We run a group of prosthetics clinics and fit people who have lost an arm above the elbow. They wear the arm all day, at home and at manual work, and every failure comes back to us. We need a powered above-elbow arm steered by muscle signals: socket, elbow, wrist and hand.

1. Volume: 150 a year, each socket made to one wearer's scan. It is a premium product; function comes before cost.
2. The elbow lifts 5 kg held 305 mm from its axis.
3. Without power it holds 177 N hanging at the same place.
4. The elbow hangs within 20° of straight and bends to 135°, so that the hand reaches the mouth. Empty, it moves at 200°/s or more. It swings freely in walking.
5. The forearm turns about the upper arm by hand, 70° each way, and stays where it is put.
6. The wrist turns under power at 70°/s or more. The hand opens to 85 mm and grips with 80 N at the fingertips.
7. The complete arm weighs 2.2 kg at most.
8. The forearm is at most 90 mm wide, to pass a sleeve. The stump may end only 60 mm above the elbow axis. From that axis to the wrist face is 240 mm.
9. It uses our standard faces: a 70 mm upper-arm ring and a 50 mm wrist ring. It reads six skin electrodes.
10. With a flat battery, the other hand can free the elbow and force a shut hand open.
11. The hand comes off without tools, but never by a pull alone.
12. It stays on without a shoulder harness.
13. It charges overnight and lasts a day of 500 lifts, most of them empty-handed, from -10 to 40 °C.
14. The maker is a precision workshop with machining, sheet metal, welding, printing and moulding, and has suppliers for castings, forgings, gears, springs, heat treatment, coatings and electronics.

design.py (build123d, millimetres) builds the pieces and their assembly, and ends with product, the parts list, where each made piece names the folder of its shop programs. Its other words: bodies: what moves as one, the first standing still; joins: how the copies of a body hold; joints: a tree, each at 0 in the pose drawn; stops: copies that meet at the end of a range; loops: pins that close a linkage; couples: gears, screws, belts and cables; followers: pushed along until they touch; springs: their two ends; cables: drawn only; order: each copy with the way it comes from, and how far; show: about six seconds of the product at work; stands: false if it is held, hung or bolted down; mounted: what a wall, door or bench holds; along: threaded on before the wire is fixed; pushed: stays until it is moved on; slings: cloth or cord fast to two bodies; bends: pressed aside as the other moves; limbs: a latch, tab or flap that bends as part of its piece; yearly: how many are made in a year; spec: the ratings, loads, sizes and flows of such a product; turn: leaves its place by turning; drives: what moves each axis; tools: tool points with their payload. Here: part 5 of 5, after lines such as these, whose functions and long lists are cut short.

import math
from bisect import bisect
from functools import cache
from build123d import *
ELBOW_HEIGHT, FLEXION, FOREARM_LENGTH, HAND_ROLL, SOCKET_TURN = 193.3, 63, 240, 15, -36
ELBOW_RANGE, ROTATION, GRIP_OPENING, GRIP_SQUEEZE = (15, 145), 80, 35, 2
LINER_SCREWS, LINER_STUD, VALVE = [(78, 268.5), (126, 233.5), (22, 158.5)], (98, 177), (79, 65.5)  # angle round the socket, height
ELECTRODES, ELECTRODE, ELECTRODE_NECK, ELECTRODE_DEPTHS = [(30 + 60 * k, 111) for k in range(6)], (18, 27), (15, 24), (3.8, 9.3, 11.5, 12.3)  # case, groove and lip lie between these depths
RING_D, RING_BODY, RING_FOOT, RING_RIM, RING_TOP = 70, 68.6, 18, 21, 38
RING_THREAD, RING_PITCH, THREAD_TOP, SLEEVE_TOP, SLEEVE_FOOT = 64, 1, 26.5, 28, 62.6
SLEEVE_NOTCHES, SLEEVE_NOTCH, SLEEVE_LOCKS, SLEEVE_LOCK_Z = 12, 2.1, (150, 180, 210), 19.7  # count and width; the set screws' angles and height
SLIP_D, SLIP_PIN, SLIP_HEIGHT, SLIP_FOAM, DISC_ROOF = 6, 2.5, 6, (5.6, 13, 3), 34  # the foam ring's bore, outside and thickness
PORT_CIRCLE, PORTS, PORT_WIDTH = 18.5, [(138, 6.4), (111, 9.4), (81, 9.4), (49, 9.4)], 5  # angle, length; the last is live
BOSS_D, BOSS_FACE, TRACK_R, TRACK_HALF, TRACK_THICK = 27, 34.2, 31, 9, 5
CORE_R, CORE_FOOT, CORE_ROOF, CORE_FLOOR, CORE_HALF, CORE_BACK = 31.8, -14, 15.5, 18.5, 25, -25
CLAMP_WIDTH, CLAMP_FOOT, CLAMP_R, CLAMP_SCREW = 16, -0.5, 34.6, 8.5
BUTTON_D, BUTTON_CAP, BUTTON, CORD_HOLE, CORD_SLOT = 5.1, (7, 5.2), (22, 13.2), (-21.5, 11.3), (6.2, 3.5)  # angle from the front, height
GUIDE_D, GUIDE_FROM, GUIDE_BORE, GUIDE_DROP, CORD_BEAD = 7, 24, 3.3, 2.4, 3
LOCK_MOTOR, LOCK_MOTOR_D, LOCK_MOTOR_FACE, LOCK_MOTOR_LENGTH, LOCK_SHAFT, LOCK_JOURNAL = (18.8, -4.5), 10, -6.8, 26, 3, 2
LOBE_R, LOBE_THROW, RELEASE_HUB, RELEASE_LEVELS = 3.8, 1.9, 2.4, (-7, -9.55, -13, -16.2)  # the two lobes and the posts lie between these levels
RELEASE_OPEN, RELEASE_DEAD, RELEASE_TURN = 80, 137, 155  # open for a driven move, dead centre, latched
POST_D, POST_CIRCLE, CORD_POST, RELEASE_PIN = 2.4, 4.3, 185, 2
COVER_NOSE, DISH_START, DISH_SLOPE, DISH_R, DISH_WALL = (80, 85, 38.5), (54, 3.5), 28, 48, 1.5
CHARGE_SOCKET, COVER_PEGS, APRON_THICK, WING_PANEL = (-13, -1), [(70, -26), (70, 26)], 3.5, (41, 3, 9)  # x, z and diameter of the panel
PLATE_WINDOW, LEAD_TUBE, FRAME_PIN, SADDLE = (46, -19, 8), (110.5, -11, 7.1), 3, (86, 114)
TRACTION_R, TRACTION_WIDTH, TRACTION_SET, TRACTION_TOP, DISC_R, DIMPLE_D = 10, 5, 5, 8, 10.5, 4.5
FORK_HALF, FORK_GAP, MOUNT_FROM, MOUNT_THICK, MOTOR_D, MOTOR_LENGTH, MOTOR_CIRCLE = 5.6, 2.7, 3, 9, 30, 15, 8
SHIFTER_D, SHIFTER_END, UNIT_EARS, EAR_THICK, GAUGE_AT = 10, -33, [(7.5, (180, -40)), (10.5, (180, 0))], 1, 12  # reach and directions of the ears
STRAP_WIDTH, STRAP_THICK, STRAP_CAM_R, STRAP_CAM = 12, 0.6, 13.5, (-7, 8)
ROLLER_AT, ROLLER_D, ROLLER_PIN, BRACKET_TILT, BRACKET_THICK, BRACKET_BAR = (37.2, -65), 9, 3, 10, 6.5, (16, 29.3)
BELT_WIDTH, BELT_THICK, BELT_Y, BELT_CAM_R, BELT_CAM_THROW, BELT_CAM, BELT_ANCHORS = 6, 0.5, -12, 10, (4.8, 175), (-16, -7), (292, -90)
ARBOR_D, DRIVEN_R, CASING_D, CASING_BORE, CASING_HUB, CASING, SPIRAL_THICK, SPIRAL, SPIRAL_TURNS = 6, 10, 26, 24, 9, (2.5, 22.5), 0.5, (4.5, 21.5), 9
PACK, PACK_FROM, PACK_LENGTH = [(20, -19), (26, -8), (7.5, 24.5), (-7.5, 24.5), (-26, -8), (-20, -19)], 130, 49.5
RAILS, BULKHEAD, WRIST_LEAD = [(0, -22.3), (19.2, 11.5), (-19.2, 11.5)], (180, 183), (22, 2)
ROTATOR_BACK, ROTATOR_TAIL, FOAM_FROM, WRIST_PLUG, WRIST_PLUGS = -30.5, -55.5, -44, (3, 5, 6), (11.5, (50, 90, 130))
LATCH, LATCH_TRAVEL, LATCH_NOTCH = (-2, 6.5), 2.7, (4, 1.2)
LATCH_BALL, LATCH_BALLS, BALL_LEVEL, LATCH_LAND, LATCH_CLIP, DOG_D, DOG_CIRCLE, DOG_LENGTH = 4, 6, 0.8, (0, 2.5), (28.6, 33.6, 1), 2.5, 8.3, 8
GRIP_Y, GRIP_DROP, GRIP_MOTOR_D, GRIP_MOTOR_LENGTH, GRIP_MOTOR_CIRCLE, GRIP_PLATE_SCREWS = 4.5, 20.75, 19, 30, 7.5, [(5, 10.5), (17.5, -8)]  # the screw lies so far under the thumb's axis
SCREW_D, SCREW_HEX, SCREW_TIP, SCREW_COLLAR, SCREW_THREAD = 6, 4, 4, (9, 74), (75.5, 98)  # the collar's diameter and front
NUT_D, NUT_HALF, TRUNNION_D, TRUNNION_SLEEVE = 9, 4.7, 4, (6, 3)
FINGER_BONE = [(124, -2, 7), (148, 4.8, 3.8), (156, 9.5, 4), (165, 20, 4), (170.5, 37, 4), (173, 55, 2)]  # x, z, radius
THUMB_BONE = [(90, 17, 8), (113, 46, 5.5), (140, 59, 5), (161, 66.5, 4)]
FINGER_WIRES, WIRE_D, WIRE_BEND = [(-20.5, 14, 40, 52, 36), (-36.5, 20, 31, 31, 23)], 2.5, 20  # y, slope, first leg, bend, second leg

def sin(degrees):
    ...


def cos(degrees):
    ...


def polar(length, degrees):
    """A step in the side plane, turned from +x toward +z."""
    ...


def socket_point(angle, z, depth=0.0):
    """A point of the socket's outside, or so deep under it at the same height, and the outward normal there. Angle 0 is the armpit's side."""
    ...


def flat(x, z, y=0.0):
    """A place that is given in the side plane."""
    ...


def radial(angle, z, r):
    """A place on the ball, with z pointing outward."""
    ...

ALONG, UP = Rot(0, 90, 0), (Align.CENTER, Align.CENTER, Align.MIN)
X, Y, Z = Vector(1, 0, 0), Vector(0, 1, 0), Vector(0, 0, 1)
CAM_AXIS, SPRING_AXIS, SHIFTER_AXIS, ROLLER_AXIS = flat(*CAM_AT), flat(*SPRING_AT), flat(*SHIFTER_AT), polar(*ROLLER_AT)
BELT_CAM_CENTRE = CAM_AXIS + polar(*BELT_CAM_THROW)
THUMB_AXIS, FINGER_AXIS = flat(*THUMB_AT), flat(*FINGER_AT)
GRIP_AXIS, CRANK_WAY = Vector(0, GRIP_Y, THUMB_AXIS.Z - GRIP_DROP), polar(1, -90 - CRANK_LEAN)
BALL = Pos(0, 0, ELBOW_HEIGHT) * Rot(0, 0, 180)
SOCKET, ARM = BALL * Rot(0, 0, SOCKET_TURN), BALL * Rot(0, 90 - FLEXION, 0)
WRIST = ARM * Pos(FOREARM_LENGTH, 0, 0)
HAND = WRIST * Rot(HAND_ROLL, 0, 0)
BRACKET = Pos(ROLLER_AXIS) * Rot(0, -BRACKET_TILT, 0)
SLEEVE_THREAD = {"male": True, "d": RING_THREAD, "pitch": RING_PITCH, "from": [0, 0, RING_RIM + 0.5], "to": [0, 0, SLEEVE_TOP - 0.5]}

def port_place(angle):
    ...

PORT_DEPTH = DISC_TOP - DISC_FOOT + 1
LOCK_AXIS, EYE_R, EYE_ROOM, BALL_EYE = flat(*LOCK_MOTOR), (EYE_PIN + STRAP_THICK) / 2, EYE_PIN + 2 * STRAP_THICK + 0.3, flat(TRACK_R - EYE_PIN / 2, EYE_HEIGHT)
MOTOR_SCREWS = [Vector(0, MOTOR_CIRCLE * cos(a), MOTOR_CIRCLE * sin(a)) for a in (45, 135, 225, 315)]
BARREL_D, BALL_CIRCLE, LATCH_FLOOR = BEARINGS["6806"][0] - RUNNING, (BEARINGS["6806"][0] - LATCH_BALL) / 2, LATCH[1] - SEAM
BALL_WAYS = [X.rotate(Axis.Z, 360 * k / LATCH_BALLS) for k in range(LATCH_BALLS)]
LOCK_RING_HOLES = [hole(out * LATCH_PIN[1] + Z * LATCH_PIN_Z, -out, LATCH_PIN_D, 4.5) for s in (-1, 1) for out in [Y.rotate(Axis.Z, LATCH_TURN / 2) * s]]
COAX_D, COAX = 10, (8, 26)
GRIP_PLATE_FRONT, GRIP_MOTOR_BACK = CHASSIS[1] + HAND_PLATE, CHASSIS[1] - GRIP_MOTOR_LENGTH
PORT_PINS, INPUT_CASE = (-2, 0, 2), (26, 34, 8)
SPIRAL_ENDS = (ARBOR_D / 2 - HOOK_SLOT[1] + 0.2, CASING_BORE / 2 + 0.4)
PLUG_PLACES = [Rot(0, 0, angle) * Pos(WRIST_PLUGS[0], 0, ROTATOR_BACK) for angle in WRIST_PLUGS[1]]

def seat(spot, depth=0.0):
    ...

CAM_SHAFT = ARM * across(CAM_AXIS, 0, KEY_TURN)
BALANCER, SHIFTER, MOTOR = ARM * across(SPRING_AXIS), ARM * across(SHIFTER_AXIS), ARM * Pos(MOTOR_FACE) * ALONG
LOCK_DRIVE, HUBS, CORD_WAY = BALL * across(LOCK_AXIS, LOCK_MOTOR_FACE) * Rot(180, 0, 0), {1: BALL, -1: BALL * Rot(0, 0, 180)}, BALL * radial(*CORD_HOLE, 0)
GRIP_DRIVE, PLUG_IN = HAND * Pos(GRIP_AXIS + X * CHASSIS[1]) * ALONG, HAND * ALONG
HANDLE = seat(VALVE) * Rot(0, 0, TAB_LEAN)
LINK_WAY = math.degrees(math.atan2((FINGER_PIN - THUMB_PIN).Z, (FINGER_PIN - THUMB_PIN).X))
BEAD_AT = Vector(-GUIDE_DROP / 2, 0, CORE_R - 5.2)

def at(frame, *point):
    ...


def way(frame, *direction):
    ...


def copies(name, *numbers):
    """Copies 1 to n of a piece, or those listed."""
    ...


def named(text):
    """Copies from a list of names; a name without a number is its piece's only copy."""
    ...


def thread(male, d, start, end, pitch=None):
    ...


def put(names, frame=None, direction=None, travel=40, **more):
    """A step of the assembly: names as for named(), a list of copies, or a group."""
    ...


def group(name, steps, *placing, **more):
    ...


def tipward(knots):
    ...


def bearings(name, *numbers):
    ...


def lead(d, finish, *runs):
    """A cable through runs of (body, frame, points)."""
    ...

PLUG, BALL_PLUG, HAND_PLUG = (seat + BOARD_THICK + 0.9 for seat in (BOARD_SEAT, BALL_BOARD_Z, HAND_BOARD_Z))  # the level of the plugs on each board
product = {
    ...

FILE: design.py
    "springs": [{"copy": "Spiral spring-1", "from": ["arbor", at(BALANCER, SPIRAL_ENDS[0], 0, sum(SPIRAL) / 2)], "to": ["casing", at(BALANCER, SPIRAL_ENDS[1], 0, sum(SPIRAL) / 2)]},
                {"copy": "Latch spring-1", "from": ["latch", at(HAND, LATCH_LAND[1], 0, 0)], "to": ["hand", at(HAND, LATCH_FLOOR, 0, 0)]}],
    "bends": [named("Wrap spring, Release cam"), named("Flexion spring, Release cam")],
    "drives": [
        # Gears and strap give 102:1, the traction wheel 3.33:1 at 3 from the disc's middle and 1.25:1 at its outer stop; 82% arrives. The strap lifts, weight lowers, and the lock holds both ways
        {"joint": "elbow", "by": named("Elbow motor stator, Elbow motor rotor"), "rated": 20, "peak": 24, "speed": 260, "brake": True},
        {"joint": "ratio", "by": named("Ratio actuator, Ratio actuator screw"), "rated": 150, "peak": 240, "speed": 2.5},  # shifting takes 95 N, climbing out of the dimple 160 for a moment
        {"joint": "lock", "by": named("Lock motor, Lock motor shaft"), "rated": 0.1, "peak": 0.15, "speed": 900},
        {"joint": "wrist", "by": named("Rotator, Rotator output"), "rated": 1.5, "peak": 1.7, "speed": 81},
        # The speed is that of the fast gear, the torque that of the slow one: 80 to 96 N between the tips, which the screw holds without current
        {"joint": "grip", "by": named("Grip motor, Grip motor output"), "rated": 13, "peak": 15, "speed": 120},
    ],
    "tools": [{"on": "Hand chassis-1", "at": at(HAND, 305 - FOREARM_LENGTH, 0, 0), "payload_kg": 5}],
    # Rails. 11.1 V, 6 A: the cell pack, by its leads to the controller's fuse; it feeds the elbow motor's three half bridges (motor lead, with the Hall sensors), whose current a shunt measures.
    # 7 V, 5 A: the controller's converter; it feeds the rotator's bridge (2-pole lead), the ratio actuator's bridge (actuator lead, with its encoder), the hand board and its grip motor
    # (3-pole leads, coaxial plug) and the ball board (flat cable through the axle), whose bridge drives the lock motor. 3.3 V, 0.2 A: a regulator on each board, for the electrodes
    # (input unit, signal port, slip plug) and the angle sensor (ball board), and the strain gauge and the radio (controller). The power button latches; it shuts down the converter, and with it
    # every board and bridge. Without current the wrap springs shut and hold the elbow, unless they are latched open; the pull cord frees it. 12.6 V, 0.5 A: from the charging socket to the cells.
    "cables": [
        *(lead(1, "grey rubber", ("socket", SOCKET, *(socket_point(a + turn, high, depth)[0] for turn, high, depth in
                                                      ((0, z - ELECTRODE[1] / 2, 4.6), (6, 92.5, 4.3), (12, 85, 4.3), (16, 76, 3.6), (21, 66, 3.2), (22, 54, 3.6), (22, 47, 6.5), (22, 46.8, 13)))),
               ("socket", BALL * port_place(PORTS[3][0]), (11 * sin(a + 22 + SOCKET_TURN + 41), 13 + 11 * cos(a + 22 + SOCKET_TURN + 41), PORT_DEPTH + INPUT_CASE[2]))) for a, z in ELECTRODES),
        lead(0.8, "grey rubber", ("socket", BALL * port_place(PORTS[3][0]), (0, 0, -2), (0, 3, -2.8), (0, 8, -1.6), (0, 12, -1.1), (0, PORT_CIRCLE - SLIP_D / 2, -1))),
        lead(0.8, "grey rubber", ("ball", BALL, (2.1, 2.1, 27), (6, 3, 27.3), (11, 1.5, 26), (11.5, -1.5, BALL_PLUG), (8.5, -2, BALL_PLUG))),
        lead(0.3, "#b87333 plastic", ("ball", BALL, (-10, 13, BALL_PLUG), (-9, 19, BALL_PLUG), (-4, 24, 23.8), (0, 25.8, 21.5), (0, 26.5, 17), (2, 28, 12), (9, 28, 4), (6, 28, -7), (-6, 28, -7)),
             ("forearm", ARM, (-8.5, 28.5, 4), (-2, 29, 9), (0, 29, 5), (0, 31, 1), (0, 35.5, 0), (2.5, 37.6, 0), (14, 37.6, -0.5), (30, 37.55, -4), (64.4, 37.5, -4),
              (65.7, 35.5, -4.5), (64.8, 33.5, -5.5), (63.8, 32.2, -6.3), (65.6, PLUG, -6.5))),
        lead(0.6, "red rubber", ("ball", BALL, flat(*LOCK_MOTOR, LOCK_MOTOR_FACE + LOCK_MOTOR_LENGTH), (17.3, 22.5, -4), (15.5, 25.2, -2.5), (13, 26, 2), (10, 26, 9), (1.5, 26, 13.5), (0.8, 25.5, 19),
                                 (2, 24.5, 22.5), (6, 21.5, BALL_PLUG), (8, 17.5, BALL_PLUG))),
        lead(0.6, "black rubber", ("ball", BALL, radial(*BUTTON, CORE_R - 8.8).position, (17.5, 6, 13.5), (15, 2.5, 16), (15.5, 2, 19.5), (19, 2, 21), (23.5, 2, 22), (23, 2, BALL_PLUG), (19.5, 2, BALL_PLUG))),
        lead(0.8, "grey rubber", ("ball", BALL, (0, -26, 15), (0, -25.5, 19), (2, -24.5, 22.5), (7, -20.5, BALL_PLUG), (8.5, -16, BALL_PLUG))),
        *(lead(1.5, finish, ("forearm", ARM, (123.4, PLUG, 1.25 * z - 0.7), (127 - z / 3, 31.2, z + 1), (127 - z, 28.5, z / 2 + 7), (122.5 - z, 24.5, 12), (118 - z, 18.5, 11), (116 - z, 14.4, 10)))  # the motor's three phases
          for z, finish in ((-1.6, "black rubber"), (0, "red rubber"), (1.6, "yellow rubber"))),
        lead(1.5, "grey rubber", ("forearm", ARM, (100, PLUG, 10.8), (101.5, 30.6, 12.9), (105, 29.3, 13.3), (113, 29.2, 13.3), (118, 27.5, 13.4), (118.5, 21, 14), (116, 16, 14), (114.5, 13.6, 13.8))),
        lead(1.3, "red rubber", ("forearm", ARM, (155, 4, PACK[0][1]), (149, 10, -21), (141, 20, -22), (134, 27, -19), (127.5, 31.2, -15), (123.4, PLUG, -13.8))),
        lead(1.3, "black rubber", ("forearm", ARM, (155, 0, PACK[2][1]), (152, 6, 25.5), (147, 11.5, 22.5), (142, 18, 17.5), (138, 24.5, 12), (133, 28.5, 4), (129, 31.5, -5), (126.5, 31.7, -9.5),
                                   (123.4, PLUG, -10.2))),
        lead(0.8, "grey rubber", ("forearm", ARM, SHIFTER_AXIS + X * SHIFTER_D / 2 + Y * (SHIFTER_END + 1.5), (90, -31.5, 4), (104, -31, -6), (109.5, -29.5, -10), flat(*LEAD_TUBE[:2], -25), flat(*LEAD_TUBE[:2], 25),
                                  (108.5, 28.7, -12.5), (100, 28.75, -17), (89, 28.75, -26), (86.5, 29.3, -28.9), (86, 31, -28.8), (86, PLUG, -26.7))),
        lead(0.8, "grey rubber", ("forearm", ARM * BRACKET, (GAUGE_AT + 2, 8.8, BRACKET_THICK / 2 + 0.3)), ("forearm", ARM, (36, 16, -23), (43, 21, -20), (46, 26, -19), (51, 30.5, -19), (62, 31.5, -19), (66, PLUG, -19))),
        lead(1.2, "red rubber", ("forearm", ARM, (DISH_START[0] + 8, *CHARGE_SOCKET), (64.5, -9, 0), (61, 2, 2), (58.6, 12, 3.8), (58.6, 20.5, 8), (59, 27, 10.5), (62, 32, 7),
                                 (69, 33.8, 1), (80, 34, -7), (90, 33, -9.5), (93.5, PLUG, -9.5))),
        # A coil behind the rotator lets it be plugged and unplugged outside the wrist
        *(lead(1.4, finish, ("forearm", ARM, (x, PLUG, plug), (126, 32, z / 2 - 21), (136, 31, z - 12), (150, 27.5, z), (178, WRIST_LEAD[0], z), (186, WRIST_LEAD[0], z), (200, 20, z)),
               ("forearm", WRIST * ALONG, *(Vector(19 + z, 0, FOAM_FROM + 6.5 + turn / 150).rotate(Axis.Z, 100 + turn) for turn in range(20, 320, 40)),
                Vector(16, 0, FOAM_FROM + 6.5).rotate(Axis.Z, angle), (place * Pos(0, 0, -WRIST_PLUG[2])).position))
          for (x, plug, z, finish), angle, place in zip(((113, -23.8, 0.4, "grey rubber"), (121, -20.9, 2, "white rubber"), (121, -19.7, 3.6, "red rubber")), WRIST_PLUGS[1], PLUG_PLACES)),
        lead(1.2, "grey rubber", ("hand", HAND, (COAX[1], 0, 0), (33, 0.5, 0.5), (37, 1.5, 5), (37, 1.5, 15), (36.5, 6, 18.5), (39, 9, HAND_PLUG), (41.5, 9.5, HAND_PLUG))),
        lead(1, "red rubber", ("hand", HAND, (GRIP_MOTOR_BACK, 3.5, -2), (37.3, 3.5, 1), (37.4, 3.5, 7), (38.3, 3.3, 14), (38.8, 3, 18), (41.5, 3, HAND_PLUG))),
        lead(STRAP_THICK, "#a89f92 fabric", ("ball", BALL, *(polar(TRACK_R + STRAP_THICK / 2, angle) for angle in (-20, -45, -70))),
             ("forearm", ARM, *(ROLLER_AXIS + polar((ROLLER_D + STRAP_THICK) / 2, angle) for angle in (150, 220, 290))),
             ("cam shaft", ARM, *(CAM_AXIS + polar(STRAP_CAM_R + STRAP_THICK / 2, angle) for angle in (120, 80)))),
        lead(BELT_THICK, "#a89f92 fabric", ("cam shaft", ARM, BELT_CAM_CENTRE + Y * BELT_Y + polar(BELT_CAM_R + 0.25, 90)), ("arbor", ARM, SPRING_AXIS + Y * BELT_Y + polar(DRIVEN_R + 0.25, 90))),
        # The emergency cord: a thin line from the release cam's post to the bead, and a cord to pull from there on
        lead(0.8, "white fabric", ("lock cam", BALL, LOCK_AXIS + polar(POST_CIRCLE, CORD_POST) + Z * POST_D / 2 + Y * (RELEASE_LEVELS[2] - 0.8)),
             ("ball", BALL, (17.5, -11.5, 4)), ("ball", CORD_WAY, (0.6, 0, GUIDE_FROM - 1.5), (-0.6, 0, GUIDE_FROM + 1), BEAD_AT)),
        lead(1.6, "white fabric", ("ball", CORD_WAY, BEAD_AT + Z * CORD_BEAD, (BEAD_AT.X, 0, 35)), ("ball", BALL, (37.5, -19, 12), (38, -24.5, 7), (36, -27, 0), (33, -27.5, -7))),
    ],
    "order": [
        *group("hand", [
            put("Hand chassis"),
            put("Coaxial socket", HAND, -X),
            *group("grip motor", [put("Grip motor plate"), put("Rear screw bush", HAND, X), put("Grip motor, Grip motor output", HAND, -X), put(copies("Grip motor screw", 2), HAND, X)], HAND, X),
            put(copies("Grip plate screw", 2), HAND, X),
            *group("grip screw", [put("Grip screw"), *group("grip nut", [put("Grip nut"), put("Trunnion sleeve", HAND, -Y), put("Trunnion sleeve-2", HAND, Y)], HAND, X), put("Thrust washer", HAND, X)], HAND, X),
            *group("bridge", [put("Screw bridge"), put("Front screw bush", HAND, -X)], HAND, X),
            *group("palm plate", [put("Palm plate"), put(copies("Pivot bush", 2), HAND, Y)], HAND, -Y),
            put(copies("Hand plate screw", 5), HAND, -Y),
            *group("clutch", [put("Clutch hub"), put("Clutch ring", HAND, Y), put("Grip crank", HAND, Y)], HAND, -CRANK_WAY),
            *group("thumb", [put("Thumb shaft"), put("Thumb", HAND, Y), put("Thumb spacer", HAND, Y), put("Thumb pad", HAND, tipward(THUMB_BONE), 60)], HAND, Y),
            *group("fingers", [put("Finger shaft"), put("Finger spacer", HAND, Y), put("Finger", HAND, Y), put("Finger-2", HAND, -Y, 50), put("Finger washer", HAND, -Y, 50),
                               put("Index pad, Middle pad", HAND, tipward(FINGER_BONE), 70)], HAND, Y, 70, turn={"at": at(HAND, FINGER_AXIS), "axis": way(HAND, Y), "angle": 15}),
            put("Link", HAND, polar(1, LINK_WAY), 50),
            put(copies("Link pin", 2), HAND, Y),
            *group("thumb side", [put("Thumb side plate"), put(copies("Pivot bush", 3, 4), HAND, -Y)], HAND, Y),
            put(copies("Hand plate screw", 6, 7, 8, 9), HAND, Y),
            put("Opening pin", HAND, -Y),
            *(step for name, (_, slope, _, bend, _) in zip(("Ring", "Little"), FINGER_WIRES)
              for step in group(name, [put(name + " finger wire"), put(name + " finger pad", HAND, polar(1, slope + bend), 60)], HAND, polar(1, slope), 15)),
            put("Knuckle pad", path=[way(HAND, Z * 12), way(HAND, Y * -90)]),
            put("Palm cover", path=[way(HAND, Z * 1.5), way(HAND, Y * -80)]),
            put(copies("Hand board spacer", 2), HAND, Z),
            put("Hand board", HAND, Z),
            put(copies("Hand board screw", 2), HAND, Z),
            put("Inner hand", HAND, -X, 125),
            *group("coupling", [put("Wrist coupling"), put(copies("Dog", 2), HAND, X), put("Latch spring", HAND, -X), *(put(c, PLUG_IN, out, 15) for c, out in zip(copies("Latch ball", LATCH_BALLS), BALL_WAYS)),
                                put("Lock ring", HAND, -X), put("Latch clip", HAND, -X), *(put(c, PLUG_IN, -Vector(h["along"]), 15) for c, h in zip(copies("Latch pin", 2), LOCK_RING_HOLES))], HAND, -X),
            put("Tail screw", HAND, Z),
            put("Tail screw-2", HAND, -Z),
            put("Glove", HAND, X, 190),
        ]),
        *group("arm", [
            *group("socket", [
                put("Socket"),
                put("Socket ring", BALL, -Z),
                put("Liner", SOCKET, Z + X / 8, 280),
                *(put(c, seat(spot), -Z, 15) for c, spot in zip(copies("Electrode", 6), ELECTRODES)),
                *(step for k, spot in enumerate(LINER_SCREWS, 1) for step in (put(f"Liner nut-{k}", seat(spot), -Z, 15), put(f"Liner screw-{k}", seat(spot), Z, 15))),
                put("Liner stud", seat(LINER_STUD), -Z, 15),
                put("Valve tube", seat(VALVE), Z),
                *group("valve", [put("Valve handle"), put("Pull tab", HANDLE, Y, 50), put("Valve plug", HANDLE, -Z), put("Valve ring", HANDLE, -Z)], HANDLE, Z),
                *group("disc", [put("Connector disc"), put("O-ring", BALL, Z), put("Short blank, Long blank, Long blank-2", BALL, Z), put("Signal port, Slip foam", BALL, -Z),
                                put("Slip plug", BALL, -Z), put("Input unit", BALL, Z)], BALL, -Z),
            ]),
            *group("elbow", [
                put("Ball core"),
                *group("lock", [put("Axle"), put("Axle bush", ARM, Z),
                                *group("outer hub", [put("Lock hub"), put("Outer elbow bush", BALL, Y), put("Wrap spring", BALL, -Y)], BALL, Y, 60), put("Release cam", BALL, -Z),
                                *group("inner hub", [put("Flexion hub"), put("Inner elbow bush", BALL, -Y), put("Flexion spring", BALL, Y)], BALL, -Y)], BALL, -Z),
                put(copies("Hub screw", 4), BALL, Z),
                put("Release pin", BALL, -Y),
                put("Lock motor, Lock motor shaft", BALL, Y, 50),
                put("Angle sensor", BALL, -Y),
                put("Magnet ring", BALL, -Y),
                put(copies("Core bush", 2), BALL, Z),
                put("Cord guide", CORD_WAY, Z),
                put("Cord bead", CORD_WAY, Z),
                *(put(name, BALL, -X) for name in ("Shoe spring", "Shoe disc", "Friction shoe")),
                put("Shoe pin", BALL, Y),
                put("Upper shell", BALL, Z),
                put("Power button", BALL * radial(*BUTTON, 0), Z),
                put("Bearing sleeve", BALL, Z),
                put("Neck clip", BALL, Z),
                put(copies("Ball board spacer", 2), BALL, Z),
                *group("ball board", [put("Ball board"), put("Slip socket", BALL, Z)], BALL, Z),
                put(copies("Ball board screw", 2), BALL, Z),
                put("Lower shell", BALL, -Z),
                put(copies("Ball shell screw", 2), BALL, -Z),
                put("Outer arm", ARM, Y),
                *group("cassette", [
                    put("Outer plate"),
                    put(bearings("Traction", 2) + bearings("Small", 2, 4) + bearings("Large", 1) + bearings("Cam", 2), ARM, -Y),
                    *group("second shaft", [put("Second shaft"), put("Second wheel", ARM, Y)], ARM, -Y, 70),
                    put("First shaft", ARM, -Y, 70),
                    *group("cams", [put("Cam shaft"), put("Cam key", CAM_SHAFT, X), put("Strap cam", ARM, Y, 50), put("Lifter strap", in_place="wound"), put(copies("Strap pin", 2), ARM, Y),
                                    put("Output wheel", ARM, Y), put("Belt cam", ARM, -Y), put("Stop pin", ARM, -Y), put("Cam spacer", ARM, -Y), put("Cam spacer-2", ARM, Y)], ARM, -Y, 70),
                    *group("balancer", [put("Spring arbor"), *group("casing", [put("Spring casing"), put("Dial wheel", ARM, -Y)], ARM, Y), put("Spiral spring", ARM, Y)], ARM, -Y, 70),
                    put("Balancer belt", in_place="wound"),
                    put("Belt screw", ARM, polar(1, BELT_ANCHORS[0])),
                    *(put(name, ARM, -Z) for name in ("Keeper washer-3", "Keeper screw-3")),
                    *group("motor", [put("Motor mount"), put("Elbow motor stator, Elbow motor rotor", ARM, X), put(copies("Motor screw", 4), ARM, -X), put("Disc shim", ARM, -X), put("Disc spring", ARM, -X),
                                     put(bearings("Disc", 1), ARM, -X), *(put(copies(name, 2), ARM, -X) for name in ("Keeper shim", "Keeper washer", "Keeper screw")), put("Traction disc", ARM, -X)], ARM, Z, 50),
                    *group("bracket", [put("Roller bracket"), put("Strain gauge", ARM * BRACKET, Z), put("Guide roller", ARM * BRACKET, -X), put("Roller pin", ARM, Y)], ARM * BRACKET, -Z),
                    put("Stop arm", ARM, -Y),
                    put("Stop buffer", ARM, -Y),
                    put(copies("Frame pin", 4, 5, 6) + copies("Frame screw", 4, 5, 6), ARM, Y),

                    *group("traction", [put("Traction shaft"), *group("fork", [put("Shift fork"), *group("wheel", [put("Traction wheel"), put("Slide key", ARM, Y)], ARM, X)], ARM, Y)], ARM, -Y, 70),
                    put("First wheel", ARM, -Y),
                    *group("inner side", [put("Inner plate"), put(bearings("Traction", 1) + bearings("Small", 1, 3) + bearings("Middle", 1) + bearings("Cam", 1), ARM, Y)], ARM, -Y),
                    put(copies("Frame pin", 3) + copies("Frame screw", 3), ARM, -Y),
                    put("Ratio actuator, Ratio actuator screw", ARM, -Y, 60),
                    put("Stop clip", ARM, -X + Z / 9),
                    put("Damper, Damper rotor", ARM, -Y),
                    put(copies("Unit screw", 4), ARM, -Y),
                    *group("cradle", [put("Cradle"), put(copies("Cradle insert", 1, 3), ARM, -Y), put(copies("Cradle insert", 2, 4), ARM, Y), put(copies("Cradle insert", 5, 6), ARM, -Z),
                                      put("Dial bush", ARM, -Z), put("Dial worm", ARM, Z), put("Dial clip", ARM, -X)], ARM, X),
                    put(copies("Cradle screw", 2), ARM, -Y),
                    put(copies("Cradle screw", 3, 4), ARM, Y),
                    put("Cell pack", ARM, X, 60),
                    put("Lead tube", ARM, -Y, 70),
                    put("Heat pad", ARM, Y),
                    put("Controller board", ARM, Y),
                    put(copies("Controller screw", 3), ARM, Y),
                    *group("hollow", [put("Hollow cover"), put("Charging socket", ARM, -X), put(copies("Bumper", 3, 4), ARM, polar(1, DISH_SLOPE + 90))], ARM, Z),
                ], ARM, X, 90),
                put(copies("Arm pin", 3, 4) + copies("Arm screw", 3, 4), ARM, Y),
                put("Inner arm", ARM, -Y),
                put(copies("Arm pin", 2) + copies("Arm screw", 2), ARM, -Y),
                put("Forearm shell", ARM, X, 200),
                put(copies("Shell screw", 2), ARM, -Z),
                put("Underside cover", ARM, -Z),
                put("Rear cover screw, Front cover screw", ARM, -Z),
                put(copies("Bumper", 2), ARM, -Z),
                *group("dial", [put("Dial"), put("Dial ring", ARM, Z)], ARM, -Z),
                *group("outer cap", [put("Outer cap"), put(copies("Cap magnet", 2, 4), ARM, -Y)], ARM, Y),
                *group("inner cap", [put("Inner cap"), put(copies("Cap magnet", 1, 3), ARM, Y)], ARM, -Y),
                put("Foam disc", ARM, X, 50),
                put("Wrist ring", ARM, X),
                *group("rotator", [put("Rotator, Rotator output"), put(copies("Wrist plug", 3), ARM, -X)], ARM, X, 70),
                put("Rotator circlip", ARM, X),
                put(bearings("Wrist", 1), ARM, X),
            ], BALL, -Z),
            *(put(c, BALL * radial(angle, 0, 0), Z, 15) for c, angle in zip(copies("Sleeve screw", 3), SLEEVE_LOCKS)),
            put("Friction screw", BALL, -X),
            put("Strap clamp", turn={"at": at(BALL, CLAMP_R - 1, 0, RING_FOOT), "axis": way(BALL, -Y), "angle": 7}, path=[way(BALL, Z * -3.3), way(BALL, X * 12)]),
            put("Clamp screw", BALL, X, 15),
        ], HAND, -X, aside={**{c: way(HAND, X * LATCH_TRAVEL) for c in named("Lock ring, Latch pin, Latch pin-2")}, **{c: way(PLUG_IN, out * 1.05) for c, out in zip(copies("Latch ball", LATCH_BALLS), BALL_WAYS)}}),
    ],
    "show": [{"move": {"lock": RELEASE_OPEN}, "seconds": 0.2}, {"move": {"elbow": -30, "grip": GRIP_OPENING, "wrist": 60}, "seconds": 1.3}, {"move": {"grip": 8, "lock": 0}, "seconds": 0.6},
             {"move": {"rotation": -40, "lock": RELEASE_OPEN}, "seconds": 0.8}, {"move": {"elbow": 55, "wrist": -60}, "seconds": 1.4}, {"move": {"elbow": 0, "wrist": 0, "rotation": 0}, "seconds": 1.3},
             {"move": {"grip": 0, "lock": 0}, "seconds": 0.5}],
    "stands": False,
    "mounted": ["Socket-1"],
    "spec": {"grams": 2200, "volts": 11.1,
             "loads": [{"joint": "elbow", "newton_metres": 15},  # what the strap lifts; more than that, the lock holds:
                       {"on": "Hand chassis-1", "newtons": 177, "way": [0, 0, -1], "at": at(HAND, 305 - FOREARM_LENGTH, 0, 0)}]},
}
product["pieces"]["Bearing sleeve"]["threads"] = [SLEEVE_THREAD]
product["pieces"]["Socket ring"]["threads"] = [{**SLEEVE_THREAD, "male": False, "to": [0, 0, THREAD_TOP]}]
product["pieces"]["Elbow motor stator"]["threads"] = [thread(False, 3, (-p.Z, p.Y, 0), (-p.Z, p.Y, 4.5)) for p in MOTOR_SCREWS]
product["pieces"]["Ratio actuator screw"]["threads"] = [thread(True, 3, Z * -FORK_HALF, Z * (TRACTION_TOP + FORK_HALF))]
product["pieces"]["Grip motor"]["threads"] = [thread(False, 2, X * s * GRIP_MOTOR_CIRCLE, X * s * GRIP_MOTOR_CIRCLE - Z * 4) for s in (-1, 1)]
product["pieces"]["Grip screw"]["threads"] = [thread(True, SCREW_D, *(Z * z for z in SCREW_THREAD))]
product["pieces"]["Grip nut"]["threads"] = [thread(False, SCREW_D, -X * NUT_D / 2, X * NUT_D / 2)]
